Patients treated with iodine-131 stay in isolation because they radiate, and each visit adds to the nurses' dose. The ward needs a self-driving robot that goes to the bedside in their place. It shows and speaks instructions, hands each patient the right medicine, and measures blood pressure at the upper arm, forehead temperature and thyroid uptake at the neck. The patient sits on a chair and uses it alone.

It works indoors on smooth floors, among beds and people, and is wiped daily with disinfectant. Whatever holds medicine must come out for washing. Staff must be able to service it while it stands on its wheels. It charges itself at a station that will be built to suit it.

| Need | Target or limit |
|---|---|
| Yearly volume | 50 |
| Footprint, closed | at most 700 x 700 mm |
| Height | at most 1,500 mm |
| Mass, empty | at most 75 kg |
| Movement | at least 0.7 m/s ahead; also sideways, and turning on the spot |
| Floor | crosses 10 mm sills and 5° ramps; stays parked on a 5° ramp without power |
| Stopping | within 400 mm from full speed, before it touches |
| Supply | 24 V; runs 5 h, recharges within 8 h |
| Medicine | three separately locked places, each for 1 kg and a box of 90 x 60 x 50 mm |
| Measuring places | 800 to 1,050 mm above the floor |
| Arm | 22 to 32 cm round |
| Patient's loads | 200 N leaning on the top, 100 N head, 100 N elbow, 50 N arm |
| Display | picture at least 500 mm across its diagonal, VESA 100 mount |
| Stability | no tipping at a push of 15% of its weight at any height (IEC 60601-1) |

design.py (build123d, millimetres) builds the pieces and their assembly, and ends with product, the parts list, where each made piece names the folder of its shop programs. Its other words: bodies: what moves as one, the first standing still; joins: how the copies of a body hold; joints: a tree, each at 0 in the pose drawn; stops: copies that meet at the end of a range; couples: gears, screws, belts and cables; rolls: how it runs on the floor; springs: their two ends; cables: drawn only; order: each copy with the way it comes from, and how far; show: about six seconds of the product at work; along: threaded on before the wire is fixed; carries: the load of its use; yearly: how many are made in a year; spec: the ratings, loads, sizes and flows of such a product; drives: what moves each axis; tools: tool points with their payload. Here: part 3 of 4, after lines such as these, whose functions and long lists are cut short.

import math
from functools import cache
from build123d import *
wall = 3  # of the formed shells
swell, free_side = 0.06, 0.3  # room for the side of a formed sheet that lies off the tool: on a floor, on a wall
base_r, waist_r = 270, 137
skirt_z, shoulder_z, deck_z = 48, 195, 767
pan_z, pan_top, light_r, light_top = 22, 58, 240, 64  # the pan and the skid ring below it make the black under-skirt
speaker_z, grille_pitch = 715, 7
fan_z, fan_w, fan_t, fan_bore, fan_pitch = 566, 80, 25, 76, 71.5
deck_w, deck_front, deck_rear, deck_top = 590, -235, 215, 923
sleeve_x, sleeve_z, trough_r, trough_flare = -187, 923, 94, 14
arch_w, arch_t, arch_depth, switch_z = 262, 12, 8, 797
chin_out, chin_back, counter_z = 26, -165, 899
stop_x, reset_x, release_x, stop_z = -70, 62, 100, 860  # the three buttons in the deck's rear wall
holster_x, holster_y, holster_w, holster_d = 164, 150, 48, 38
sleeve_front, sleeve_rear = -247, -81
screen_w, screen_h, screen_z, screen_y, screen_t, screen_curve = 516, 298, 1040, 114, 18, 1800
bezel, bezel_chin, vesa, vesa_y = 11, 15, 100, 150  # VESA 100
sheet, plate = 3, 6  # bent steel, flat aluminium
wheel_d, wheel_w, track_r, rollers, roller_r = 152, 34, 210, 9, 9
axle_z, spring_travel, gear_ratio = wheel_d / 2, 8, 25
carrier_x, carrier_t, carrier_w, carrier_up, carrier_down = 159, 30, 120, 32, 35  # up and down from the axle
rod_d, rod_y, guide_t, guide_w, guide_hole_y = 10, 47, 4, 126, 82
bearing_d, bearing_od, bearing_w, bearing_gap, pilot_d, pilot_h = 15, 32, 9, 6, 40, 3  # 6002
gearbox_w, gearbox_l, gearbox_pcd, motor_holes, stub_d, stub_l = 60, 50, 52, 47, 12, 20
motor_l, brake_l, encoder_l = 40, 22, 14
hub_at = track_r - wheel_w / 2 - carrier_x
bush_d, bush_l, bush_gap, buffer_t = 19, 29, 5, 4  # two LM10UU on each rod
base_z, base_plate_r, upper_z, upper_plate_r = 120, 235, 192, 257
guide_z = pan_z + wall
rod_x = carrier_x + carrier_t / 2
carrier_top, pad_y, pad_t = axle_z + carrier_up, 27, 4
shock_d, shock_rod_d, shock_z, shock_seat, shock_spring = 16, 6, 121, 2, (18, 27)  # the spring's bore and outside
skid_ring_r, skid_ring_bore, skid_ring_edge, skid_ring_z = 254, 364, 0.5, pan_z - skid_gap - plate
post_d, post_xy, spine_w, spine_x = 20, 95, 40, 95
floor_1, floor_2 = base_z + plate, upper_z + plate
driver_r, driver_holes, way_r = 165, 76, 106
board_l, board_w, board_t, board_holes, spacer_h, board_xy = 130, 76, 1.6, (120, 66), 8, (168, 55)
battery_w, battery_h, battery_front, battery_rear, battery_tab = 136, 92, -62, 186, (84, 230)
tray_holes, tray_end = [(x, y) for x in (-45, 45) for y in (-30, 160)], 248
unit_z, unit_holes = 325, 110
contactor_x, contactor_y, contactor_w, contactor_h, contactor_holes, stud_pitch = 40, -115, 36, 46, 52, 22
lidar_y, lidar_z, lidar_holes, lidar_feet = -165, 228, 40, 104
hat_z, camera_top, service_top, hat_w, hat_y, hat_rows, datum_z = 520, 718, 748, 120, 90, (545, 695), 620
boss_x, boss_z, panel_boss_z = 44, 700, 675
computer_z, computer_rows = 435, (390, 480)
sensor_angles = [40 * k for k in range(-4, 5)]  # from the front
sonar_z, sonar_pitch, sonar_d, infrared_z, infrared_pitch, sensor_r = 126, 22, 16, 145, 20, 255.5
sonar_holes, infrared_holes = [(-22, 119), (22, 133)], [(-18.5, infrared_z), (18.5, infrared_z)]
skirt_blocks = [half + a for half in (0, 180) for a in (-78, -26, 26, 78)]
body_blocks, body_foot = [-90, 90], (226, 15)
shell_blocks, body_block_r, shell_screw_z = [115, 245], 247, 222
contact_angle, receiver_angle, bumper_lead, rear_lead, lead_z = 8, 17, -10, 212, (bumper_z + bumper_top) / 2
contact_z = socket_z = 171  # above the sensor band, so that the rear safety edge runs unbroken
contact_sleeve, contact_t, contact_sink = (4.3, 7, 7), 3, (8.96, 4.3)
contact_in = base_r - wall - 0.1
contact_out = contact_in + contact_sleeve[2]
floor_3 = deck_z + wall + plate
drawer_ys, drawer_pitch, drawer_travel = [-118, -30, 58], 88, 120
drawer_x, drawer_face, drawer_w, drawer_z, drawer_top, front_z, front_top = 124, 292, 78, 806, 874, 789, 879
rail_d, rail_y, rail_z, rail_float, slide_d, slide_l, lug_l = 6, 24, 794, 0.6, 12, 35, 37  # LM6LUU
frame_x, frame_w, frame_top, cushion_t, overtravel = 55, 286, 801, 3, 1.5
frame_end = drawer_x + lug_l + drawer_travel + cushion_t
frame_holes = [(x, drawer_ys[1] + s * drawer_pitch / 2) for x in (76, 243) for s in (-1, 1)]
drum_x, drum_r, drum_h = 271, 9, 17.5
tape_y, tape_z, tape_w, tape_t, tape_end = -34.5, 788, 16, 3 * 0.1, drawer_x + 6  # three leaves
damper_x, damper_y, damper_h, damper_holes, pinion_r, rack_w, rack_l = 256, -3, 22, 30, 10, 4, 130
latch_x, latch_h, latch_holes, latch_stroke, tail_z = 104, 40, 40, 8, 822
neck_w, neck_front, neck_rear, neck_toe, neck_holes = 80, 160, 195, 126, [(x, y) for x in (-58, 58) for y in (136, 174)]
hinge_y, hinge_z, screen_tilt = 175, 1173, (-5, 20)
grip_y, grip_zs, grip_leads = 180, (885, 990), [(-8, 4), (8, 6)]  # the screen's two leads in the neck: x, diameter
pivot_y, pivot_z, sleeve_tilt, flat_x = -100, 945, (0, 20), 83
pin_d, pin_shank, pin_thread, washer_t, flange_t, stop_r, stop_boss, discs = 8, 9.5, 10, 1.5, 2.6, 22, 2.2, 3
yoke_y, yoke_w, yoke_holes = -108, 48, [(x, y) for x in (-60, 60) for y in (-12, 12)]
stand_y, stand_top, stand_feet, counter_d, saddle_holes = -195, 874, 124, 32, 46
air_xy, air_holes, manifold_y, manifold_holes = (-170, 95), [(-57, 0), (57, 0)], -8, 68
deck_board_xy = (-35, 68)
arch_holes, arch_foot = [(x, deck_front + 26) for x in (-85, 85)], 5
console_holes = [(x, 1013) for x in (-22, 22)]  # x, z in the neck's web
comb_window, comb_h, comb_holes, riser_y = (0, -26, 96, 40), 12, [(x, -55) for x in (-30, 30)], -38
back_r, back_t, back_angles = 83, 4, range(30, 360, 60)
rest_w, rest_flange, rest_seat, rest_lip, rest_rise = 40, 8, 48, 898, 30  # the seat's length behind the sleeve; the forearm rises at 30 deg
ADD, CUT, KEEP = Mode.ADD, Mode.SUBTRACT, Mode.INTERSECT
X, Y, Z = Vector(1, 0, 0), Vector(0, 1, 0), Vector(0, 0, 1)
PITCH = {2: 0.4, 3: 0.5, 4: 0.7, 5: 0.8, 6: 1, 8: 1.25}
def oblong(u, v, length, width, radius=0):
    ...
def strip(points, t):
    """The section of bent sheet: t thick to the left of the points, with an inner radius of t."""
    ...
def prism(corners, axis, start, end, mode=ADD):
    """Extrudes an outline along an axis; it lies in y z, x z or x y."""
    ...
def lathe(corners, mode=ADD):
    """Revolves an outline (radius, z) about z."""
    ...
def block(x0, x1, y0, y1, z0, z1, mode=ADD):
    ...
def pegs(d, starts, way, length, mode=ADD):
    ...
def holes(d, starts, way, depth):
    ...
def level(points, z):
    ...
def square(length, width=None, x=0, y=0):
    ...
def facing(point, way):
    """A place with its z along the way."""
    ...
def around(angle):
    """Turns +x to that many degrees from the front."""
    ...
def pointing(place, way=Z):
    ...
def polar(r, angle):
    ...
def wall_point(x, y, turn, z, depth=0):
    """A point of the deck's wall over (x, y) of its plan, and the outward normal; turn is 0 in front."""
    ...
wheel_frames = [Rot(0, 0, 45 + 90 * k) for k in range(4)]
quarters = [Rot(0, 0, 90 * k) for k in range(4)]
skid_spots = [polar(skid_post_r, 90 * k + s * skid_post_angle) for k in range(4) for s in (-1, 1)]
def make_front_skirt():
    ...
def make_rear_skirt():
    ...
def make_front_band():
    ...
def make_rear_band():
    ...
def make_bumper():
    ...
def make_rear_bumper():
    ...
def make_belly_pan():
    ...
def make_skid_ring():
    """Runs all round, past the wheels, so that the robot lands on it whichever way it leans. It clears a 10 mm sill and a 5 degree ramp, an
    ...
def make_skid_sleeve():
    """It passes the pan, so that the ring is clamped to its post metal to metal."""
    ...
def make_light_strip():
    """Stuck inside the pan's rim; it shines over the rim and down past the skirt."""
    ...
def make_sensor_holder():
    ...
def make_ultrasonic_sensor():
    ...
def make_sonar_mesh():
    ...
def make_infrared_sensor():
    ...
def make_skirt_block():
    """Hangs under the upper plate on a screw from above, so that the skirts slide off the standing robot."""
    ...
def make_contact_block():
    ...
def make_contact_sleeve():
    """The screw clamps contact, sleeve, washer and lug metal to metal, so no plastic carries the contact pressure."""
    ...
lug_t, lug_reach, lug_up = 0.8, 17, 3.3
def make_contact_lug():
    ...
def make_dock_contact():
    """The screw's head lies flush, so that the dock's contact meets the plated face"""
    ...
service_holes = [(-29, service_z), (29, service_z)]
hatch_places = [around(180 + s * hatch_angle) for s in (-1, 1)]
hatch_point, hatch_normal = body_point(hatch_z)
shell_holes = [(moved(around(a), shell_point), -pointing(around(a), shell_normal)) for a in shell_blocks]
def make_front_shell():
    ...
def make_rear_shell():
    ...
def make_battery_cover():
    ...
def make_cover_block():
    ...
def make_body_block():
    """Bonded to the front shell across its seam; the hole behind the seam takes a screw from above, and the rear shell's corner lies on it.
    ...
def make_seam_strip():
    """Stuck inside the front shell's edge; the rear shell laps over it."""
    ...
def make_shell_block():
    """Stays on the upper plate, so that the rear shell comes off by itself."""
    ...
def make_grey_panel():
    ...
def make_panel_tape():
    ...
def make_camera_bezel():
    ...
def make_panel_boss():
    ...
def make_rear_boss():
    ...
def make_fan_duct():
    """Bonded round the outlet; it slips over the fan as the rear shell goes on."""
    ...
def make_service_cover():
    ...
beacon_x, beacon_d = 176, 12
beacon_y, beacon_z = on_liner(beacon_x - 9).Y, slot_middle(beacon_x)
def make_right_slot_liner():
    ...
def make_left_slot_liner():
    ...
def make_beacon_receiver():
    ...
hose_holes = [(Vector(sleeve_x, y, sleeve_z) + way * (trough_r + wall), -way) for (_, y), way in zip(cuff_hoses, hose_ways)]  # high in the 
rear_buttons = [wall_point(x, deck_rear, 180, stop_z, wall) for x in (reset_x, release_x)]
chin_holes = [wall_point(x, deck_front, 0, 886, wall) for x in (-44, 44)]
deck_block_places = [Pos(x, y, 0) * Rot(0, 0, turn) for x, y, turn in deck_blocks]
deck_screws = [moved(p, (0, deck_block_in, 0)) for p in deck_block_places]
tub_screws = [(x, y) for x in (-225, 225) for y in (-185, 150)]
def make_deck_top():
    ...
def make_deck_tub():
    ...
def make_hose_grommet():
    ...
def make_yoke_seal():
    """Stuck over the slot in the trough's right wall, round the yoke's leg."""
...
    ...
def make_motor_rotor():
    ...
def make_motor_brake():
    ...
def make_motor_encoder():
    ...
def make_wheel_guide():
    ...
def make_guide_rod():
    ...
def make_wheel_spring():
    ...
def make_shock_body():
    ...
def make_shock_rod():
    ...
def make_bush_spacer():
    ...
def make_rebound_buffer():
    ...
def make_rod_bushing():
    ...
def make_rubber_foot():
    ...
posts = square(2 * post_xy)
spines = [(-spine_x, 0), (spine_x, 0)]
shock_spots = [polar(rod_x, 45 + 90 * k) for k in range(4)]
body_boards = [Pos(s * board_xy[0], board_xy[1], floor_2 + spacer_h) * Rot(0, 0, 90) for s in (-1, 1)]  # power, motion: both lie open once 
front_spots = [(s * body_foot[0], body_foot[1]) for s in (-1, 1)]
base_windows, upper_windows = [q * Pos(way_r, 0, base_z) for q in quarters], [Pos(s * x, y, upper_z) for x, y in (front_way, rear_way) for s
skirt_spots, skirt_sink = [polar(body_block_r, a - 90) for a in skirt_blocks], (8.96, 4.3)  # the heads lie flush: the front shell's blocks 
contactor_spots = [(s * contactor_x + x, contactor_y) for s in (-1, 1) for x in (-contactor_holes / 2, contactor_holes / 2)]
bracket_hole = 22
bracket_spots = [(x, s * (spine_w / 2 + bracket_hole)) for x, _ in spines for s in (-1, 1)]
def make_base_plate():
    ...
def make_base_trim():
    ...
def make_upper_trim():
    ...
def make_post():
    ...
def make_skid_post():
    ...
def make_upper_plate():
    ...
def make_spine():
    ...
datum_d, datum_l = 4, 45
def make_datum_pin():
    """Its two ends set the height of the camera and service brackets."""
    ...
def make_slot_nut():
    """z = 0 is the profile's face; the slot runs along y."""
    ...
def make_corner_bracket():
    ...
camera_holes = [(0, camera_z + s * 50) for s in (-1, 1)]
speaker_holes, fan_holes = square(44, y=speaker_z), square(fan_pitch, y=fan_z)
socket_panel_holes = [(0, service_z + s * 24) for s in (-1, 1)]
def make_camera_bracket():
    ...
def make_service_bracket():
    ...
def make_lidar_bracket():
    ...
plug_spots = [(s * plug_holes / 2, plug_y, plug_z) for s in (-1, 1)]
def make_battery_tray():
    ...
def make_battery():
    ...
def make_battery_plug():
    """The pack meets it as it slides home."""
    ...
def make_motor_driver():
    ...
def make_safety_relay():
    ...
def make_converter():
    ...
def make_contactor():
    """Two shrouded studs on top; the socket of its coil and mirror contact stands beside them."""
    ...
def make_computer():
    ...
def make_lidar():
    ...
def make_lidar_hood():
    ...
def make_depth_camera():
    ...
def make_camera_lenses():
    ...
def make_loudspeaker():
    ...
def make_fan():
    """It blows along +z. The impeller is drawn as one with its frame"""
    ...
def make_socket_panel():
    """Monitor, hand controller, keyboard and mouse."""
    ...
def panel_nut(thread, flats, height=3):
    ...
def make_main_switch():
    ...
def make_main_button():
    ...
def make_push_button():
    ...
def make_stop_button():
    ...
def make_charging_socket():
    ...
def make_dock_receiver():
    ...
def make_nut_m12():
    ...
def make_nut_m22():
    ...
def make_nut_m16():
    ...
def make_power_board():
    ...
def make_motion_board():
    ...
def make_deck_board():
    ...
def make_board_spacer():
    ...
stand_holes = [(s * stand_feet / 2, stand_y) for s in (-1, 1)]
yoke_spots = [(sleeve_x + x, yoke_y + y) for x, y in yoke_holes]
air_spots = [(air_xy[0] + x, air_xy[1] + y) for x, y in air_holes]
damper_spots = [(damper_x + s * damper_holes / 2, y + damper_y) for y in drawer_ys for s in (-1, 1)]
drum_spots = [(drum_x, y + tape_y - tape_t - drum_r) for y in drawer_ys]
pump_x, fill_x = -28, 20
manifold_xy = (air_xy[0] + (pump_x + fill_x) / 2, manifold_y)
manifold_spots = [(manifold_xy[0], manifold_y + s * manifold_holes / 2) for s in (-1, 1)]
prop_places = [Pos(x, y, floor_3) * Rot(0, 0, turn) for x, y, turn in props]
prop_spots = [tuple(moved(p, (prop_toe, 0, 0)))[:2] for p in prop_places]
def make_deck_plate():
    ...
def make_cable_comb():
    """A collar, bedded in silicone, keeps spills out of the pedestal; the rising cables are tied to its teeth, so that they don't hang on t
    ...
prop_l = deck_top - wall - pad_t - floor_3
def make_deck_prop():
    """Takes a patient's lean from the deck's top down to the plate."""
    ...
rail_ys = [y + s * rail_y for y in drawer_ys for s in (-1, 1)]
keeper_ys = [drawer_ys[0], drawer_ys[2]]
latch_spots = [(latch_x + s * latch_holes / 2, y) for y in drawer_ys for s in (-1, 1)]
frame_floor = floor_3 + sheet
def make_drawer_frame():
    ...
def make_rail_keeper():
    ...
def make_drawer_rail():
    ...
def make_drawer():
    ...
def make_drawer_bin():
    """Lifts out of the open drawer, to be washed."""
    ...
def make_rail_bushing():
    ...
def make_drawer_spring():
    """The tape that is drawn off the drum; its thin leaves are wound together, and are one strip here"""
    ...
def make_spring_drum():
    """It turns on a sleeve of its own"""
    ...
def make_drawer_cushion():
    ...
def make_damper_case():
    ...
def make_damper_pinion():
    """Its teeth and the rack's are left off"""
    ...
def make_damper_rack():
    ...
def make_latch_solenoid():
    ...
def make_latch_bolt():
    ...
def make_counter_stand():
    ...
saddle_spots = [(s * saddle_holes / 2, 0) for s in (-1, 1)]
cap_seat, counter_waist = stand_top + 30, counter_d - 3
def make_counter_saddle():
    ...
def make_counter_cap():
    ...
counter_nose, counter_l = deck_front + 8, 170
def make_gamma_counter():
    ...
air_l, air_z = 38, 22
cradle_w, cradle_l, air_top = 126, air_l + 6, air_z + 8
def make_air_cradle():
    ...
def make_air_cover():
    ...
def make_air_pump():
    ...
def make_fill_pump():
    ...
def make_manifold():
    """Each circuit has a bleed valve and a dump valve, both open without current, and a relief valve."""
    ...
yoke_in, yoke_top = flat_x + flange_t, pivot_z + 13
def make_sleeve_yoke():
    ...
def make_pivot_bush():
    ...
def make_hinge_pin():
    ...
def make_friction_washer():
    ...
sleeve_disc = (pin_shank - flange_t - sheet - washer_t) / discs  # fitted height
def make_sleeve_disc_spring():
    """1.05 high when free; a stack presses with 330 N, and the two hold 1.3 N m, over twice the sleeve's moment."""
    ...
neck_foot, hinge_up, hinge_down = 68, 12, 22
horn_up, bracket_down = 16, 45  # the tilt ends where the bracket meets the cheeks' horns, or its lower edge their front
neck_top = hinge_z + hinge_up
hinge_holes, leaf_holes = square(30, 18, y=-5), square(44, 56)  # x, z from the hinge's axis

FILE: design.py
@cache
def make_neck():
    half, bend = neck_w / 2, 2 * sheet
    foot_end = neck_rear - 11
    with BuildPart() as neck:
        prism(strip([(half, neck_rear - bend - 1), (half, neck_rear), (-half, neck_rear), (-half, neck_rear - bend - 1)], sheet), "z", floor_3 + 14, neck_top)
        for s in (-1, 1):
            foot = strip([(half - sheet, floor_3 + 14), (half - sheet, floor_3), (neck_foot, floor_3)], sheet)
            prism([(s * u, v, r) for u, v, r in foot], "y", neck_toe, foot_end)
            cheek = [(neck_toe, floor_3 + 14), (neck_rear - bend - 1, floor_3 + 14), (neck_rear - bend - 1, hinge_z + horn_up, 2), (neck_front, hinge_z + horn_up, 2),
                     (neck_front, 890, 40), (neck_toe, floor_3 + 30, 10)]
            prism(cheek, "x", *sorted((s * half, s * (half - sheet))))
        holes(4.5, [(x, neck_rear, hinge_z + z) for x, z in hinge_holes], -Y, sheet)
        holes(4.5, [(x, neck_rear, z) for x, z in console_holes], -Y, sheet)
        holes(5.5, level(neck_holes, floor_3), Z, sheet)
    return neck.part


@cache
def make_cable_grip():
    with BuildPart() as grip:
        prism([(-16, grip_y - 6, 3), (16, grip_y - 6, 3), (16, neck_rear - sheet), (-16, neck_rear - sheet)], "z", -8, 8)
        for x, d in grip_leads:
            holes(d + 0.2, [(x, grip_y, -8)], Z, 16)
    return grip.part


# For the screen's bracket and hinge, y = 0, z = 0 is the hinge's axis.
bracket_face, hinge_back = vesa_y - hinge_y, neck_rear - sheet - hinge_y
leaf_face, hinge_half, hinge_lug = bracket_face + plate, 30, 13


@cache
def make_screen_bracket():
    edge = vesa / 2 + 9
    with BuildPart() as bracket:
        prism(oblong(0, 0, 2 * edge, 2 * edge, 6), "y", bracket_face, leaf_face)
        prism(oblong(0, -edge, neck_w + 4, 2 * (edge - bracket_down), 2), "y", bracket_face, leaf_face, CUT)
        prism(oblong(0, -8, 30, 30, 8), "y", bracket_face, leaf_face, CUT)
        holes(4.5, [(x, bracket_face, z) for x, z in square(vesa)], Y, plate)
        holes(4, [(x, bracket_face, z) for x, z in leaf_holes], Y, plate)
    return bracket.part


@cache
def make_hinge_base():
    """Its lip hangs on the neck's top while the screws go in. The two keyed disc packs hold 6 N m, three times the screen's moment."""
    with BuildPart() as base:
        block(-hinge_half, hinge_half, hinge_back - 4, hinge_back, -hinge_down, hinge_up)
        block(-hinge_half, hinge_half, hinge_back - 4, hinge_back + sheet, hinge_up, hinge_up + 3)
        for s in (-1, 1):
            prism([(-hinge_lug, -hinge_lug, 9), (hinge_back, -hinge_down), (hinge_back, hinge_up), (-hinge_lug, hinge_up, 9)], "x", *sorted((s * (hinge_half - 4), s * hinge_half)))
            pegs(18, [(s * hinge_half, 0, 0)], -X * s, 16)
            pegs(8, [(s * hinge_half, 0, 0)], X * s, sheet)
        holes(4, [(x, hinge_back, z) for x, z in hinge_holes], -Y, 4)
    return base.part


@cache
def make_hinge_leaf():
    inner = hinge_half + 0.03
    with BuildPart() as leaf:
        prism(oblong(0, 0, 2 * (inner + sheet), 72, 4), "y", leaf_face, leaf_face + sheet)
        for s in (-1, 1):
            prism([(leaf_face, -hinge_lug), (hinge_lug, -hinge_lug, 12.9), (hinge_lug, hinge_lug, 12.9), (leaf_face, hinge_lug)], "x", *sorted((s * inner, s * (inner + sheet))))
        holes(8.04, [(-neck_w / 2, 0, 0)], X, neck_w)
        prism(oblong(0, -8, 30, 30, 8), "y", leaf_face, leaf_face + sheet, CUT)
        holes(4.5, [(x, leaf_face, z) for x, z in leaf_holes], Y, sheet)
    return leaf.part

# ================================================================ standard parts
HEADS = {"ISO4762": {3: (5.5, 3), 4: (7, 4), 5: (8.5, 5), 6: (10, 6), 8: (13, 8)}, "ISO7380": {3: (5.7, 1.65), 4: (7.6, 2.2), 5: (9.5, 2.75), 6: (10.5, 3.3)},
         "ISO10642": {3: (6.7, 1.86), 4: (8.96, 2.48), 6: (13.44, 3.72)}, "TAPPING": {2.2: (4, 1.8), 3.5: (7, 2.6)}}


@cache
def make_screw(name):
    standard, size = name.split()
    d, length = map(float, size.lstrip("M").split("x"))
    across, high = HEADS[standard][d]
    head = {"ISO4762": [(d / 2, 0), (across / 2, 0), (across / 2, high - 0.1 * d), (across / 2 - 0.1 * d, high)], "ISO10642": [(d / 2, -high), (across / 2, 0)]}.get(
        standard, [(d / 2, 0), (across / 2, 0), (across / 2, 0.3 * high), (0.38 * across, 0.75 * high), (0.22 * across, high)])
    with BuildPart() as screw:
        lathe([(0, -length), (0.38 * d, -length), (d / 2, 0.12 * d - length), *head, (0, head[-1][1])])
        prism([polar(0.36 * d, 60 * k) for k in range(6)], "z", head[-1][1] - 0.55 * high, head[-1][1], CUT)
    return screw.part


@cache
def make_insert(d, length):
    with BuildPart() as insert:
        lathe([(d / 2, -length), (d / 2 + 0.5, -length), (d / 2 + 0.5, 0), (d / 2, 0)])
    return insert.part


@cache
def make_nut(d, flats, height):
    return panel_nut(d, flats, height)


@cache
def make_washer(bore, outside, thickness):
    return ring(bore, outside, thickness)


# ================================================================ where each copy stands
HERE = Location()


def on_axles(*heights):
    """Places along the four axles, wheel by wheel."""
    return [frame * Pos(carrier_x, 0, axle_z) * Rot(0, 90, 0) * Pos(0, 0, z) for frame in wheel_frames for z in heights or (0,)]


def on_rods(*heights, y=rod_y):
    return [frame * Pos(rod_x, s * y, z) for frame in wheel_frames for s in (-1, 1) for z in heights]


def on_contacts(r):
    """z points inward, y up."""
    return [around(180 + s * contact_angle) * Plane((r, 0, contact_z), x_dir=-Y, z_dir=-X).location for s in (-1, 1)]


def down(spots, z):
    """Heads on top, at that height."""
    return [Pos(x, y, z) for x, y in spots]


def up(spots, z):
    return [Pos(x, y, z) * Rot(180, 0, 0) for x, y in spots]


def on_screen(x, z):
    return Pos(0, screen_y - screen_curve, screen_z + z) * Rot(0, 0, -math.degrees(x / screen_curve)) * Pos(0, screen_curve, 0)


def on_spines(side, rows, out=0):
    return [Plane((x, side * (spine_w / 2 + out), z), x_dir=X, z_dir=Y * side).location for x, _ in spines for z in rows]


def beside_spines(rows):
    """On their outer faces, with y up."""
    return [Plane((s * (spine_x + spine_w / 2), 0, z), x_dir=Y * s, z_dir=X * s).location for s in (-1, 1) for z in rows]


def both_sides(x, y, z, out):
    """A left and a right place on a crosswise axis, z pointing outward."""
    return [facing((x + s * out, y, z), X * s) for s in (-1, 1)]


def stacked(places, high):
    """Disc springs in series: every second one lies the other way up."""
    return [p * Pos(0, 0, (k + k % 2) * high) * Rot(180 * (k % 2), 0, 0) for p in places for k in range(discs)]


sensor_places = [around(a) for a in sensor_angles]
contact_places = [around(180 + s * contact_angle) for s in (-1, 1)]
board_places = [*body_boards, Pos(*deck_board_xy, floor_3 + spacer_h)]
board_spots = [p * Pos(x, y, 0) for p in board_places for x, y in square(*board_holes)]
flipped = lambda z: [HERE, Pos(0, 0, z) * Rot(0, 180, 0) * Pos(0, 0, -z)]
sleeve_place, air_place = Pos(sleeve_x, 0, sleeve_z), Pos(*air_xy, floor_3)
stop_place = facing(*wall_point(stop_x, deck_rear, 180, stop_z))
main_place = facing((0, deck_front + arch_depth, switch_z), -Y)
reset_place, release_place = (facing(start + way * wall, way) for start, way in rear_buttons)
receiver_places = [around(180 + s * receiver_angle) * facing((base_r, 0, socket_z), X) for s in (1, -1)]
manifold_place, relay_place, converter_place = Pos(*manifold_xy, floor_3), *beside_spines([unit_z])
shock_places = [frame * Pos(rod_x, 0, 0) for frame in wheel_frames]
in_drawers = [Pos(0, y, 0) for y in drawer_ys]
socket_place = facing((0, base_r, socket_z), Y)
vent_place = facing(vent_point, vent_normal)
inside_panel = lambda place, t: place * Pos(0, 0, -t) * Rot(180, 0, 0)
bracket_rows, unit_rows = [floor_2 + bracket_hole], [unit_z - unit_holes / 2, unit_z + unit_holes / 2]
slot_places = [*on_spines(-1, bracket_rows), *on_spines(1, bracket_rows), *on_spines(1, computer_rows), *on_spines(-1, hat_rows), *on_spines(1, hat_rows),
               *beside_spines(unit_rows)]
rail_places = lambda x: [facing((x, y, rail_z), X) for y in rail_ys]

at = {
    "Base plate": [HERE], "Upper plate": [HERE], "Deck plate": [HERE], "Base trim": base_windows, "Upper trim": upper_windows, "Cable comb": [HERE],
    "Wheel guide": shock_places, "Shock body": shock_places, "Shock rod": shock_places, "Wheel spring": [p * Pos(0, 0, carrier_top + shock_seat) for p in shock_places],
    "Shock nut": down(shock_spots, floor_2), "Guide rod": on_rods(guide_z + guide_t), "Rebound buffer": on_rods(guide_z + guide_t),
    "Rod bushing": on_rods(carrier_top - bush_depth, carrier_top - bush_l), "Bush spacer": on_rods(carrier_top - bush_l - bush_gap),
    "Bump pad": [p * Rot(180, 0, 0) for p in on_rods(carrier_top, y=pad_y)], "Skid post": down(skid_spots, guide_z),
    "Skid sleeve": down(skid_spots, skid_ring_z + plate), "Skid ring": [HERE],
    "Wheel carrier": on_axles(), "Axle": on_axles(), "Wheel key": on_axles(), "Gearbox key": on_axles(), "Wheel frame": on_axles(),
    "Wheel rollers": [p * Pos(0, 0, z) * Rot(0, 0, first) for p in on_axles() for z, first in roller_rows],
    "Bearing inner": on_axles(seat_end - bearing_w, pilot_h), "Bearing outer": on_axles(seat_end - bearing_w, pilot_h),
    "Inner spacer": on_axles(pilot_h + bearing_w), "Outer spacer": on_axles(pilot_h + bearing_w), "Hair guard": on_axles(seat_end), "Wheel washer": on_axles(hub_at + wheel_w),
    "Gearbox case": on_axles(), "Gearbox output": on_axles(), "Gearbox input": on_axles(),
    "Motor stator": on_axles(), "Motor rotor": on_axles(), "Motor brake": on_axles(encoder_z), "Motor encoder": on_axles(encoder_z - encoder_l),
    "Post": down(posts, floor_1), "Spine": down(spines, floor_2), "Slot nut": slot_places, "Datum pin": [facing((x, -datum_l / 2, datum_z), Y) for x, _ in spines],
    "Corner bracket": [Pos(x, s * spine_w / 2, floor_2) * Rot(0, 0, 90 - 90 * s) for s in (-1, 1) for x, _ in spines],
    "Motor driver": [quarter * Pos(driver_r, 0, floor_1) for quarter in quarters],
    "Power board": board_places[:1], "Motion board": board_places[1:2], "Deck board": board_places[2:], "Board spacer": [p * Pos(0, 0, -spacer_h) for p in board_spots],
    "Safety relay": [relay_place], "Converter": [converter_place], "Battery tray": [HERE], "Battery": [HERE], "Battery plug": [HERE], "Computer": [HERE],
    "Lidar bracket": [Pos(0, lidar_y, 0)], "Lidar": [Pos(0, lidar_y, lidar_z)], "Lidar hood": [Pos(0, lidar_y, lidar_z)],
    "Camera bracket": [Rot(0, 0, 180)], "Depth camera": [HERE], "Camera lenses": [HERE],
    "Service bracket": [HERE], "Loudspeaker": [Pos(0, hat_y, speaker_z) * Rot(-90, 0, 0)], "Socket panel": [HERE], "Service cover": [HERE],
    "Belly pan": [HERE], "Light strip": [HERE], "Front skirt": [HERE], "Rear skirt": [HERE], "Front band": [Rot(0, 0, 180)], "Rear band": [HERE], "Bumper": [around(0)],
    "Rear bumper": [around(180)], "Fan": [Pos(0, hat_y, fan_z) * Rot(-90, 0, 0)], "Fan duct": [HERE],
    "Contactor": [Pos(s * contactor_x, contactor_y, floor_2) * Rot(0, 0, 90) for s in (-1, 1)],
    "Sensor holder": sensor_places, "Ultrasonic sensor": sensor_places, "Infrared sensor": sensor_places,
    "Sonar mesh": [p * facing((sensor_r + 12, s * sonar_pitch / 2, sonar_z), X) for p in sensor_places for s in (-1, 1)],
    "Skirt block": [around(a) for a in skirt_blocks], "Contact block": contact_places,
    "Dock contact": [p * Pos(contact_out, 0, contact_z) * Rot(0, 90, 0) for p in contact_places], "Contact sleeve": on_contacts(contact_out),
    "Contact washer": on_contacts(contact_in), "Contact spring": on_contacts(contact_in - 1 - lug_t),
    "Contact lug": [p * Rot(0, 0, 90 * s) for p, s in zip(on_contacts(contact_in - 1), (-1, 1))],
    "Contact nut": on_contacts(contact_in - 1.5 - lug_t), "Dock receiver": receiver_places, "Receiver nut": [inside_panel(p, wall + 0.15) for p in receiver_places],
    "Charging socket": [socket_place], "Socket nut": [inside_panel(socket_place, wall + 0.2)],
    "Front shell": [HERE], "Rear shell": [HERE], "Grey panel": [HERE], "Panel tape": [HERE], "Camera bezel": [HERE], "Right slot liner": [HERE], "Left slot liner": [HERE],
    "Beacon receiver": [facing((s * beacon_x, beacon_y, beacon_z), -Y) for s in (-1, 1)],
    "Body block": [around(a) for a in body_blocks], "Seam strip": [around(a) for a in body_blocks], "Shell block": [around(a) for a in shell_blocks],
    "Panel boss": flipped(panel_boss_z), "Rear boss": flipped(boss_z), "Battery cover": [HERE], "Cover block": hatch_places,
    "Deck tub": [HERE], "Deck top": [HERE], "Deck block": deck_block_places, "Switch panel": [HERE], "Chin rest": [HERE], "Console": [HERE], "Holster": [HERE],
    "Counter window": [facing((0, deck_front - chin_out + 8, counter_z), -Y)], "Thermometer": [Pos(holster_x, holster_y, holster_floor)],
    "Deck prop": prop_places, "Prop pad": [p * Pos(0, 0, prop_l) * Rot(180, 0, 0) for p in prop_places], "Console gasket": [HERE],
    "Yoke seal": [HERE, Pos(sleeve_x, yoke_y) * Rot(0, 0, 180) * Pos(-sleeve_x, -yoke_y)], "Hose grommet": [facing(start + way * wall, way) for start, way in hose_holes],
    "Reset button": [reset_place], "Release button": [release_place], "Button nut": [inside_panel(p, wall) for p in (reset_place, release_place)],
    "Main switch": [main_place], "Main button": [main_place], "Vent switch": [vent_place], "Stop button": [stop_place],
    "Switch nut": [inside_panel(main_place, arch_t - arch_depth), inside_panel(stop_place, wall)], "Vent nut": [inside_panel(vent_place, wall)],
    "Drawer frame": [HERE], "Rail keeper": [Pos(frame_x - sheet, drawer_ys[1], rail_z) * Rot(0, 90, 0)], "Drawer rail": rail_places(frame_x),
    "Drawer": in_drawers, "Drawer bin": in_drawers, "Rail bushing": rail_places(drawer_x), "Drawer cushion": rail_places(frame_end - cushion_t),
    "Drawer spring": in_drawers, "Spring drum": down(drum_spots, frame_floor),
    **{name: [Pos(damper_x, y + damper_y, frame_floor) for y in drawer_ys] for name in ("Damper case", "Damper pinion")}, "Damper rack": in_drawers,
    "Latch solenoid": [Pos(latch_x, y, frame_floor) for y in drawer_ys], "Latch bolt": [Pos(latch_x, y, frame_floor) for y in drawer_ys],
    "Counter stand": [Pos(0, stand_y, 0)], "Counter saddle": [Pos(0, stand_y, 0)], "Counter cap": [Pos(0, stand_y, 0)], "Gamma counter": [facing((0, counter_nose, counter_z), Y)],
    "Air cradle": [air_place], "Air cover": [air_place],
    **{name: [air_place * Pos(x, 0, air_z) * Rot(90, 0, 0)] for name, x in (("Air pump", pump_x), ("Fill pump", fill_x))}, "Manifold": [manifold_place],
    "Sleeve yoke": [Pos(sleeve_x, 0, 0)], "Sleeve barrel": [sleeve_place], "Sleeve ring": [sleeve_place], "Cuff": [sleeve_place], "Sleeve back": [sleeve_place], "Elbow rest": [sleeve_place],
    "Pivot bush": both_sides(sleeve_x, pivot_y, pivot_z, flat_x),
    "Pivot insert": both_sides(sleeve_x, pivot_y, pivot_z, flat_x),
    "Hinge pin": both_sides(sleeve_x, pivot_y, pivot_z, flat_x), "Friction washer": both_sides(sleeve_x, pivot_y, pivot_z, yoke_in + sheet),
    "Sleeve disc spring": stacked(both_sides(sleeve_x, pivot_y, pivot_z, yoke_in + sheet + washer_t), sleeve_disc),
    "Cable grip": [Pos(0, 0, z) for z in grip_zs], **{name: [Pos(0, hinge_y, hinge_z)] for name in ("Hinge base", "Hinge leaf", "Screen bracket")},
    "Neck": [HERE], "Screen": [on_screen(0, 0)], "Screen panel": [on_screen(0, 0)],
    "Face camera": [on_screen(43, screen_h)], "Microphone": [on_screen(125, 0) * Pos(0, 5, 0)],
    "Antenna": [on_screen(s * 245, screen_h - 60) * Pos(0, screen_t, 0) for s in (-1, 1)],
    "Skirt insert": down(skirt_spots, upper_z),
    "Body insert": [around(a) * p for a in shell_blocks for p in up([(body_block_r, 0)], floor_2)],
    "Shell insert": [facing(start + way * (wall + 0.1), -way) for start, way in shell_holes],
    "Console insert": [facing((x, neck_rear - sheet, z), Y) for x, z in console_holes],
    "Panel insert": [facing((s * boss_x, -hat_y, panel_boss_z), Y) for s in (1, -1)],
    "Cover insert": [p * facing(hatch_point - hatch_normal * (wall + 0.1), hatch_normal) for p in hatch_places],
    "Deck insert": up([(p.X, p.Y) for p in deck_screws], floor_3),
    "Stop insert": both_sides(sleeve_x, pivot_y - stop_r, pivot_z, flat_x + stop_boss),
}

screws = {  # size, and the places of their heads
    "Rod screw": ("ISO7380 M5x14", on_rods(floor_1)),
    "Guide screw": ("ISO7380 M6x10", [p * Rot(180, 0, 0) for p in on_rods(base_z - guide_t, y=guide_hole_y)]),
    "Gearbox screw": ("ISO4762 M5x35", [p * q for p in on_axles() for q in down(gearbox_holes, carrier_t - counterbore)]),
    "Motor screw": ("ISO4762 M4x14", [p * q for p in on_axles() for q in up(square(motor_holes), motor_z - 6)]),
    "Wheel screw": ("ISO7380 M6x12", on_axles(hub_at + wheel_w + 2)),
    "Post screw": ("ISO7380 M6x16", up(posts, base_z) + down(posts, floor_2)),
    "Skid screw": ("ISO7380 M6x16", down(skid_spots, floor_1)),
    "Ring screw": ("ISO10642 M6x20", up(skid_spots, skid_ring_z)),
    "Driver screw": ("ISO4762 M3x8", [p * q for p in at["Motor driver"] for q in down([(0, s * driver_holes / 2) for s in (-1, 1)], 2)]),
    "Board screw": ("ISO4762 M3x14", [p * Pos(0, 0, board_t) for p in board_spots]),
    "Spine screw": ("ISO4762 M8x20", up(spines, upper_z) + down(spines, floor_3)),
    "Bracket screw": ("ISO7380 M6x12", down(bracket_spots, floor_2 + 5)),
    "Corner screw": ("ISO7380 M6x16", [p * Pos(0, 0, 5) for p in slot_places[:4]]),
    "Slot screw": ("ISO7380 M6x14", [p * Pos(0, 0, sheet) for p in slot_places[4:]]),
    "Tray screw": ("ISO10642 M3x10", down(tray_holes, floor_2 + sheet)),
    "Front screw": ("ISO7380 M4x10", down(front_spots, floor_2 + 5)),
    "Lidar screw": ("ISO4762 M3x8", up(square(lidar_holes, y=lidar_y), lidar_z - sheet)),
    "Lidar foot screw": ("ISO7380 M4x10", down([(s * lidar_feet / 2, lidar_y) for s in (-1, 1)], floor_2 + sheet)),
    "Camera screw": ("ISO7380 M4x10", [facing((x, sheet - hat_y, z), Y) for x, z in camera_holes]),
    "Panel screw": ("ISO7380 M4x10", [p * Pos(0, 0, sheet) for p in at["Panel insert"]]),
    "Speaker screw": ("ISO7380 M3x6", [facing((x, hat_y + 2, z), Y) for x, z in speaker_holes + socket_panel_holes]),
    "Fan screw": ("ISO7380 M4x30", [facing((x, hat_y + fan_t, z), Y) for x, z in fan_holes]),
    "Contactor screw": ("ISO7380 M4x10", down(contactor_spots, floor_2 + sheet)),
    "Service screw": ("ISO4762 M3x8", [facing((x, hat_y + 4, z), Y) for x, z in service_holes]),
    "Shell screw": ("ISO10642 M3x8", [facing(start, -way) for start, way in shell_holes]),
    "Rear screw": ("ISO7380 M3x8", [facing((s * boss_x, hat_y + 5, boss_z), Y) for s in (1, -1)]),
    "Body screw": ("ISO7380 M4x14", [p * Pos(0, 0, plate) for p in at["Body insert"]]),
    "Plug screw": ("ISO7380 M3x6", [facing(spot, Y) for spot in plug_spots]),
    "Battery screw": ("ISO4762 M3x6", [facing((s * battery_tab[0], battery_rear + 3, battery_tab[1]), Y) for s in (-1, 1)]),
    "Cover screw": ("ISO7380 M4x10", [p * facing(hatch_point, hatch_normal) for p in hatch_places]),
    "Sensor screw": ("TAPPING 2.2x6.5", [p * facing((sensor_r - board_t, y, z), -X) for p in sensor_places for y, z in sonar_holes + infrared_holes]),
    "Contact screw": ("ISO10642 M4x20", [p * facing((contact_out + contact_t, 0, contact_z), X) for p in contact_places]),
    "Skirt screw": ("ISO10642 M4x14", [p * Pos(0, 0, plate) for p in at["Skirt insert"]]),
    "Pan screw": ("ISO7380 M4x8", [frame * p for frame in wheel_frames for p in up([(rod_x, 0)], pan_z - swell)]),
    "Tub screw": ("ISO7380 M4x10", up(tub_screws, deck_z - swell)),
    "Deck screw": ("ISO7380 M4x16", [p * Pos(0, 0, plate + wall + swell) for p in at["Deck insert"]]),
    "Frame screw": ("ISO7380 M4x8", down(frame_holes, frame_floor)),
    "Latch screw": ("ISO7380 M3x6", down(latch_spots, frame_floor + 2)),
    "Damper screw": ("ISO7380 M3x6", down(damper_spots, frame_floor + 2)),
    "Drum screw": ("ISO7380 M3x20", down(drum_spots, frame_floor + drum_h)),
    "Tape screw": ("TAPPING 2.2x6.5", [facing((tape_end, y + tape_y - tape_t, tape_z), -Y) for y in drawer_ys]),
    "Prop screw": ("ISO7380 M4x10", down(prop_spots, floor_3 + arch_foot)),
    "Manifold screw": ("ISO7380 M3x6", down(manifold_spots, floor_3 + 2)),
    "Comb screw": ("ISO7380 M3x8", down(comb_holes, floor_3 + wall)),
    "Keeper screw": ("ISO7380 M3x6", [facing((frame_x - sheet, y, rail_z), -X) for y in keeper_ys]),
    "Foot screw": ("ISO7380 M5x8", down(stand_holes + yoke_spots + neck_holes, floor_3 + sheet)),
    "Saddle screw": ("ISO4762 M3x35", down([(x, stand_y) for x, _ in saddle_spots], cap_seat)),
    "Air screw": ("ISO4762 M4x35", down(air_spots, floor_3 + air_top)),
    "Arch screw": ("ISO7380 M4x10", down(arch_holes, floor_3 + arch_foot)),
    "Console screw": ("ISO7380 M4x10", [p * Pos(0, 0, sheet) for p in at["Console insert"]]),
    "Chin screw": ("TAPPING 3.5x13", [facing(start, -way) for start, way in chin_holes]),
    "Back screw": ("TAPPING 3.5x13", [sleeve_place * facing((x, sleeve_rear + back_t, z), Y) for x, z in back_holes if (x, z) not in rest_holes]),
    "Rest screw": ("TAPPING 3.5x22", [sleeve_place * facing((x, sleeve_rear + back_t + rest_flange, z), Y) for x, z in rest_holes]),
    "Stop screw": ("ISO4762 M4x8", at["Stop insert"]),
    "Hinge screw": ("ISO7380 M4x8", [facing((x, neck_rear, hinge_z + z), Y) for x, z in hinge_holes]),
    "Leaf screw": ("ISO7380 M4x8", [facing((x, hinge_y + leaf_face + sheet, hinge_z + z), Y) for x, z in leaf_holes]),
    "VESA screw": ("ISO7380 M4x12", [facing((x, vesa_y + plate, z), Y) for x, z in square(vesa, y=hinge_z)]),
}
at.update({name: places for name, (_, places) in screws.items()})


def copies(name, piece=None):
    piece = piece or make_screw(screws[name][0])
    return [place * piece for place in at[name]]


if __name__ == "__main__":
    assembly = Compound(children=[
        at["Base plate"][0] * make_base_plate(),  # Base plate-1
        at["Upper plate"][0] * make_upper_plate(),  # Upper plate-1
        at["Deck plate"][0] * make_deck_plate(),  # Deck plate-1
        *copies("Base trim", make_base_trim()),  # Base trim
        *copies("Upper trim", make_upper_trim()),  # Upper trim
        at["Cable comb"][0] * make_cable_comb(),  # Cable comb-1
        *copies("Wheel guide", make_wheel_guide()),  # Wheel guide
        *copies("Guide rod", make_guide_rod()),  # Guide rod
        *copies("Rebound buffer", make_rebound_buffer()),  # Rebound buffer
        *copies("Wheel spring", make_wheel_spring()),  # Wheel spring
        *copies("Shock body", make_shock_body()),  # Shock body
        *copies("Shock rod", make_shock_rod()),  # Shock rod
        *copies("Shock nut", make_nut(5, 8, 6.2)),  # Shock nut
        *copies("Rod bushing", make_rod_bushing()),  # Rod bushing
        *copies("Bush spacer", make_bush_spacer()),  # Bush spacer
        *copies("Bump pad", make_rubber_foot()),  # Bump pad
        *copies("Wheel carrier", make_wheel_carrier()),  # Wheel carrier
        *copies("Axle", make_axle()),  # Axle
        *copies("Wheel key", make_wheel_key()),  # Wheel key
        *copies("Gearbox key", make_gearbox_key()),  # Gearbox key
        *copies("Wheel frame", make_wheel_frame()),  # Wheel frame
        *copies("Wheel rollers", make_wheel_rollers()),  # Wheel rollers
        *copies("Bearing inner", make_bearing_inner()),  # Bearing inner
        *copies("Bearing outer", make_bearing_outer()),  # Bearing outer
        *copies("Inner spacer", make_inner_spacer()),  # Inner spacer
        *copies("Outer spacer", make_outer_spacer()),  # Outer spacer
        *copies("Hair guard", make_hair_guard()),  # Hair guard
        *copies("Wheel washer", make_washer(6.6, 22, 2)),  # Wheel washer
        *copies("Gearbox case", make_gearbox_case()),  # Gearbox case
        *copies("Gearbox output", make_gearbox_output()),  # Gearbox output
        *copies("Gearbox input", make_gearbox_input()),  # Gearbox input
        *copies("Motor stator", make_motor_stator()),  # Motor stator
        *copies("Motor rotor", make_motor_rotor()),  # Motor rotor
        *copies("Motor brake", make_motor_brake()),  # Motor brake
        *copies("Motor encoder", make_motor_encoder()),  # Motor encoder
        *copies("Post", make_post()),  # Post
        *copies("Skid post", make_skid_post()),  # Skid post
        at["Skid ring"][0] * make_skid_ring(),  # Skid ring-1
        *copies("Skid sleeve", make_skid_sleeve()),  # Skid sleeve
        *copies("Spine", make_spine()),  # Spine
        *copies("Slot nut", make_slot_nut()),  # Slot nut
        *copies("Datum pin", make_datum_pin()),  # Datum pin
        *copies("Corner bracket", make_corner_bracket()),  # Corner bracket
        *copies("Motor driver", make_motor_driver()),  # Motor driver
        at["Power board"][0] * make_power_board(),  # Power board-1
        at["Motion board"][0] * make_motion_board(),  # Motion board-1
        at["Deck board"][0] * make_deck_board(),  # Deck board-1
        *copies("Board spacer", make_board_spacer()),  # Board spacer
        at["Safety relay"][0] * make_safety_relay(),  # Safety relay-1
        at["Converter"][0] * make_converter(),  # Converter-1
        *copies("Contactor", make_contactor()),  # Contactor
        at["Battery tray"][0] * make_battery_tray(),  # Battery tray-1
        at["Battery"][0] * make_battery(),  # Battery-1
        at["Battery plug"][0] * make_battery_plug(),  # Battery plug-1
        at["Computer"][0] * make_computer(),  # Computer-1
        at["Lidar bracket"][0] * make_lidar_bracket(),  # Lidar bracket-1
        at["Lidar"][0] * make_lidar(),  # Lidar-1
        at["Lidar hood"][0] * make_lidar_hood(),  # Lidar hood-1
        at["Camera bracket"][0] * make_camera_bracket(),  # Camera bracket-1
        at["Depth camera"][0] * make_depth_camera(),  # Depth camera-1
        at["Camera lenses"][0] * make_camera_lenses(),  # Camera lenses-1
        at["Service bracket"][0] * make_service_bracket(),  # Service bracket-1
        at["Loudspeaker"][0] * make_loudspeaker(),  # Loudspeaker-1
        at["Fan"][0] * make_fan(),  # Fan-1
        at["Fan duct"][0] * make_fan_duct(),  # Fan duct-1
        at["Socket panel"][0] * make_socket_panel(),  # Socket panel-1
        at["Service cover"][0] * make_service_cover(),  # Service cover-1
        at["Belly pan"][0] * make_belly_pan(),  # Belly pan-1
        at["Light strip"][0] * make_light_strip(),  # Light strip-1
        at["Front skirt"][0] * make_front_skirt(),  # Front skirt-1
        at["Rear skirt"][0] * make_rear_skirt(),  # Rear skirt-1
        at["Front band"][0] * make_front_band(),  # Front band-1
        at["Rear band"][0] * make_rear_band(),  # Rear band-1
        at["Bumper"][0] * make_bumper(),  # Bumper-1
        at["Rear bumper"][0] * make_rear_bumper(),  # Rear bumper-1
        *copies("Sensor holder", make_sensor_holder()),  # Sensor holder
        *copies("Ultrasonic sensor", make_ultrasonic_sensor()),  # Ultrasonic sensor
        *copies("Infrared sensor", make_infrared_sensor()),  # Infrared sensor
        *copies("Sonar mesh", make_sonar_mesh()),  # Sonar mesh
        *copies("Skirt block", make_skirt_block()),  # Skirt block
        *copies("Contact block", make_contact_block()),  # Contact block
        *copies("Dock contact", make_dock_contact()),  # Dock contact
        *copies("Contact sleeve", make_contact_sleeve()),  # Contact sleeve
        *copies("Contact washer", make_washer(4.3, 12, 1)),  # Contact washer

        *copies("Contact lug", make_contact_lug()),  # Contact lug
        *copies("Contact spring", make_washer(4.3, 9, 0.5)),  # Contact spring
        *copies("Contact nut", make_nut(4, 7, 3.2)),  # Contact nut
        *copies("Dock receiver", make_dock_receiver()),  # Dock receiver
        *copies("Receiver nut", make_nut_m12()),  # Receiver nut
        at["Charging socket"][0] * make_charging_socket(),  # Charging socket-1
        at["Socket nut"][0] * make_nut_m16(),  # Socket nut-1
        at["Front shell"][0] * make_front_shell(),  # Front shell-1
        at["Rear shell"][0] * make_rear_shell(),  # Rear shell-1
        at["Grey panel"][0] * make_grey_panel(),  # Grey panel-1
        at["Panel tape"][0] * make_panel_tape(),  # Panel tape-1
        at["Camera bezel"][0] * make_camera_bezel(),  # Camera bezel-1
        at["Right slot liner"][0] * make_right_slot_liner(),  # Right slot liner-1
        at["Left slot liner"][0] * make_left_slot_liner(),  # Left slot liner-1
        *copies("Beacon receiver", make_beacon_receiver()),  # Beacon receiver
        *copies("Body block", make_body_block()),  # Body block
        *copies("Seam strip", make_seam_strip()),  # Seam strip
        *copies("Shell block", make_shell_block()),  # Shell block
        *copies("Panel boss", make_panel_boss()),  # Panel boss
        *copies("Rear boss", make_rear_boss()),  # Rear boss
        at["Battery cover"][0] * make_battery_cover(),  # Battery cover-1
        *copies("Cover block", make_cover_block()),  # Cover block
        at["Deck tub"][0] * make_deck_tub(),  # Deck tub-1
        at["Deck top"][0] * make_deck_top(),  # Deck top-1
        *copies("Deck block", make_deck_block()),  # Deck block
        *copies("Deck prop", make_deck_prop()),  # Deck prop
        *copies("Prop pad", make_rubber_foot()),  # Prop pad
        *copies("Yoke seal", make_yoke_seal()),  # Yoke seal
        *copies("Hose grommet", make_hose_grommet()),  # Hose grommet
        at["Console gasket"][0] * make_console_gasket(),  # Console gasket-1
        at["Switch panel"][0] * make_switch_panel(),  # Switch panel-1
        at["Chin rest"][0] * make_chin_rest(),  # Chin rest-1
        at["Console"][0] * make_console(),  # Console-1
        at["Holster"][0] * make_holster(),  # Holster-1
        at["Elbow rest"][0] * make_elbow_rest(),  # Elbow rest-1
        at["Counter window"][0] * make_counter_window(),  # Counter window-1
        at["Thermometer"][0] * make_thermometer(),  # Thermometer-1
        at["Main switch"][0] * make_main_switch(),  # Main switch-1
        at["Main button"][0] * make_main_button(),  # Main button-1
        at["Vent switch"][0] * make_push_button(),  # Vent switch-1
        at["Stop button"][0] * make_stop_button(),  # Stop button-1
        at["Reset button"][0] * make_push_button(),  # Reset button-1
        at["Release button"][0] * make_push_button(),  # Release button-1
        *copies("Button nut", make_nut_m16()),  # Button nut
        *copies("Switch nut", make_nut_m22()),  # Switch nut
        at["Vent nut"][0] * make_nut_m16(),  # Vent nut-1
        at["Drawer frame"][0] * make_drawer_frame(),  # Drawer frame-1
        at["Rail keeper"][0] * make_rail_keeper(),  # Rail keeper-1
        *copies("Drawer rail", make_drawer_rail()),  # Drawer rail
        *copies("Drawer", make_drawer()),  # Drawer
        *copies("Drawer bin", make_drawer_bin()),  # Drawer bin
        *copies("Rail bushing", make_rail_bushing()),  # Rail bushing
        *copies("Drawer cushion", make_drawer_cushion()),  # Drawer cushion
        *copies("Drawer spring", make_drawer_spring()),  # Drawer spring
        *copies("Spring drum", make_spring_drum()),  # Spring drum
        *copies("Damper case", make_damper_case()),  # Damper case
        *copies("Damper pinion", make_damper_pinion()),  # Damper pinion
        *copies("Damper rack", make_damper_rack()),  # Damper rack
        *copies("Latch solenoid", make_latch_solenoid()),  # Latch solenoid
        *copies("Latch bolt", make_latch_bolt()),  # Latch bolt
        at["Counter stand"][0] * make_counter_stand(),  # Counter stand-1
        at["Counter saddle"][0] * make_counter_saddle(),  # Counter saddle-1
        at["Counter cap"][0] * make_counter_cap(),  # Counter cap-1
        at["Gamma counter"][0] * make_gamma_counter(),  # Gamma counter-1
        at["Air cradle"][0] * make_air_cradle(),  # Air cradle-1
        at["Air cover"][0] * make_air_cover(),  # Air cover-1
        at["Air pump"][0] * make_air_pump(),  # Air pump-1
        at["Fill pump"][0] * make_fill_pump(),  # Fill pump-1
        at["Manifold"][0] * make_manifold(),  # Manifold-1
        at["Sleeve yoke"][0] * make_sleeve_yoke(),  # Sleeve yoke-1
        at["Sleeve barrel"][0] * make_sleeve_barrel(),  # Sleeve barrel-1
        at["Sleeve ring"][0] * make_sleeve_ring(),  # Sleeve ring-1
        at["Cuff"][0] * make_cuff(),  # Cuff-1
        at["Sleeve back"][0] * make_sleeve_back(),  # Sleeve back-1
        *copies("Pivot bush", make_pivot_bush()),  # Pivot bush
        *copies("Pivot insert", make_insert(6, 8)),  # Pivot insert
        *copies("Hinge pin", make_hinge_pin()),  # Hinge pin
        *copies("Friction washer", make_friction_washer()),  # Friction washer
        *copies("Sleeve disc spring", make_sleeve_disc_spring()),  # Sleeve disc spring
        *copies("Cable grip", make_cable_grip()),  # Cable grip
        at["Hinge base"][0] * make_hinge_base(),  # Hinge base-1
        at["Hinge leaf"][0] * make_hinge_leaf(),  # Hinge leaf-1
        at["Neck"][0] * make_neck(),  # Neck-1
        at["Screen bracket"][0] * make_screen_bracket(),  # Screen bracket-1
        at["Screen"][0] * make_screen(),  # Screen-1
        at["Screen panel"][0] * make_screen_panel(),  # Screen panel-1
        at["Face camera"][0] * make_face_camera(),  # Face camera-1
        at["Microphone"][0] * make_microphone(),  # Microphone-1
        *copies("Antenna", make_antenna()),  # Antenna
        *copies("Skirt insert", make_insert(4, 8)),  # Skirt insert
        *copies("Body insert", make_insert(4, 8)),  # Body insert
        *copies("Shell insert", make_insert(3, 6)),  # Shell insert
        *copies("Console insert", make_insert(4, 8)),  # Console insert
        *copies("Panel insert", make_insert(4, 8)),  # Panel insert
        *copies("Cover insert", make_insert(4, 8)),  # Cover insert
        *copies("Deck insert", make_insert(4, 8)),  # Deck insert
        *copies("Stop insert", make_insert(4, 8)),  # Stop insert
        *copies("Rod screw"),  # Rod screw
        *copies("Guide screw"),  # Guide screw
        *copies("Gearbox screw"),  # Gearbox screw
        *copies("Motor screw"),  # Motor screw
        *copies("Wheel screw"),  # Wheel screw
        *copies("Post screw"),  # Post screw
        *copies("Skid screw"),  # Skid screw
        *copies("Ring screw"),  # Ring screw
        *copies("Driver screw"),  # Driver screw
        *copies("Board screw"),  # Board screw
        *copies("Spine screw"),  # Spine screw
        *copies("Bracket screw"),  # Bracket screw
        *copies("Corner screw"),  # Corner screw
        *copies("Slot screw"),  # Slot screw
        *copies("Tray screw"),  # Tray screw
        *copies("Front screw"),  # Front screw
        *copies("Lidar screw"),  # Lidar screw
        *copies("Lidar foot screw"),  # Lidar foot screw
        *copies("Camera screw"),  # Camera screw
        *copies("Panel screw"),  # Panel screw
        *copies("Speaker screw"),  # Speaker screw
        *copies("Fan screw"),  # Fan screw
        *copies("Contactor screw"),  # Contactor screw
        *copies("Service screw"),  # Service screw
        *copies("Shell screw"),  # Shell screw
        *copies("Rear screw"),  # Rear screw
        *copies("Body screw"),  # Body screw
        *copies("Plug screw"),  # Plug screw
        *copies("Battery screw"),  # Battery screw
        *copies("Cover screw"),  # Cover screw
        *copies("Sensor screw"),  # Sensor screw
        *copies("Contact screw"),  # Contact screw
        *copies("Skirt screw"),  # Skirt screw
        *copies("Pan screw"),  # Pan screw
        *copies("Tub screw"),  # Tub screw
        *copies("Deck screw"),  # Deck screw
        *copies("Frame screw"),  # Frame screw
        *copies("Latch screw"),  # Latch screw
        *copies("Damper screw"),  # Damper screw
        *copies("Drum screw"),  # Drum screw
        *copies("Tape screw"),  # Tape screw
        *copies("Prop screw"),  # Prop screw
        *copies("Manifold screw"),  # Manifold screw
        *copies("Comb screw"),  # Comb screw
        *copies("Keeper screw"),  # Keeper screw
        *copies("Foot screw"),  # Foot screw
        *copies("Saddle screw"),  # Saddle screw
        *copies("Air screw"),  # Air screw
        *copies("Arch screw"),  # Arch screw
        *copies("Console screw"),  # Console screw
        *copies("Chin screw"),  # Chin screw
        *copies("Back screw"),  # Back screw
        *copies("Rest screw"),  # Rest screw
        *copies("Stop screw"),  # Stop screw
        *copies("Hinge screw"),  # Hinge screw
        *copies("Leaf screw"),  # Leaf screw
        *copies("VESA screw"),  # VESA screw
    ])


# ================================================================ the product
def every(name):
    return [f"{name}-{k + 1}" for k in range(len(at[name]))]


def share(name, k, parts=4):
    """The copies that belong to wheel, drawer or side k."""
    each = len(at[name]) // parts
    return every(name)[k * each:(k + 1) * each]


def shares(k, *names, parts=4):
    return [copy for name in names for copy in share(name, k, parts)]


def place_of(copy):
    name, _, number = copy.rpartition("-")
    return at[name][int(number) - 1]


def listed(vector):
    return [round(v, 4) + 0.0 for v in Vector(vector)]


def put(names, way, travel):
    return [{"put": every(names) if isinstance(names, str) else names, "from": listed(way), "travel": travel}]


def along_axis(names, travel=None, sign=1):
    """Each copy goes in along its own z; those that lie alike go in one step."""
    steps = {}
    for copy in every(names) if isinstance(names, str) else names:
        steps.setdefault(tuple(listed(pointing(place_of(copy)) * sign)), []).append(copy)
    length = lambda copy: float(screws[copy.rpartition("-")[0]][0].split("x")[-1]) + 2
    return [step for way, some in steps.items() for step in put(some, way, travel or length(some[0]))]


def group(name, first, *steps):
    return [{"group": name, "steps": [{"put": first}, *(step for some in steps for step in some)]}]


def made(name, material, finish, **more):
    return {name: {"folder": name.lower().replace(" ", "_"), "material": material, "finish": finish, **more}}


def bought(name, what, finish=None, grams=None, material=None, **more):
    told = {"finish": finish, "grams": grams, "material": material}
    return {name: {"bought": what, **{key: value for key, value in told.items() if value}, **more}}


def tapped(d, starts, way, depth, pitch=None, male=False):
    return [{"male": male, "d": d, "pitch": pitch or PITCH[d], "from": listed(s), "to": listed(Vector(s) + way * depth)} for s in starts]


ORIGIN = [(0, 0, 0)]
WHITE, GREY, BLACK = "#f1f1ee plastic", "#a5a6aa paint", "black plastic"
ALUMINIUM, STEEL = "aluminium 6061-T6", "mild steel S235"
GEARBOX = "planetary gearbox 25:1, 60 frame, keyed hollow output, lip seal"
MOTOR = "brushless motor 24 V 100 W 3000 rpm with spring-applied brake 0.2 N m and 64-line encoder"
WHEEL = "omni wheel 152 mm, two rows of polyurethane rollers, 15 mm keyed bore"
LATCH = "solenoid latch 12 V 1 A with sprung bolt, shut switch and hand release"
DAMPER = "one-way viscous rotary damper, 5 N cm at 40 rpm, 50 rpm at most, with pinion and rack, module 1"
TAPE = "laminated constant-force spring 5.5 N, 40,000 cycles, three stainless tapes 16 x 0.1 x 260, free coil 16 mm, on an 18 mm drum"
SHOCK = "coil-over shock absorber, 16 mm stroke, 40 N/mm with a helper coil that shuts at 25 N, 1.5 N s/mm, M5 ends"
EDGE = "pressure-sensitive safety edge 26 x 30 to ISO 13856-2, hollow, self-adhesive, switches within 3 mm, 20 mm overtravel"
HINGE = "monitor torque hinge 6 N m, with keyed friction discs"
SCREEN = "curved monitor 22 inch 12 V 25 W with USB hub, VESA 100"
LIDAR = "safety lidar 270 degrees 10 m 12 V 4 W, with switched protective fields and two OSSD outputs"
CAMERA = "depth camera USB 5 V 2.5 W"
SONAR = "ultrasonic range sensor 40 kHz 5 V with bus sockets"
MAIN = "latching push switch 22 mm 30 V 10 A with blue ring lamp"

pieces = {}
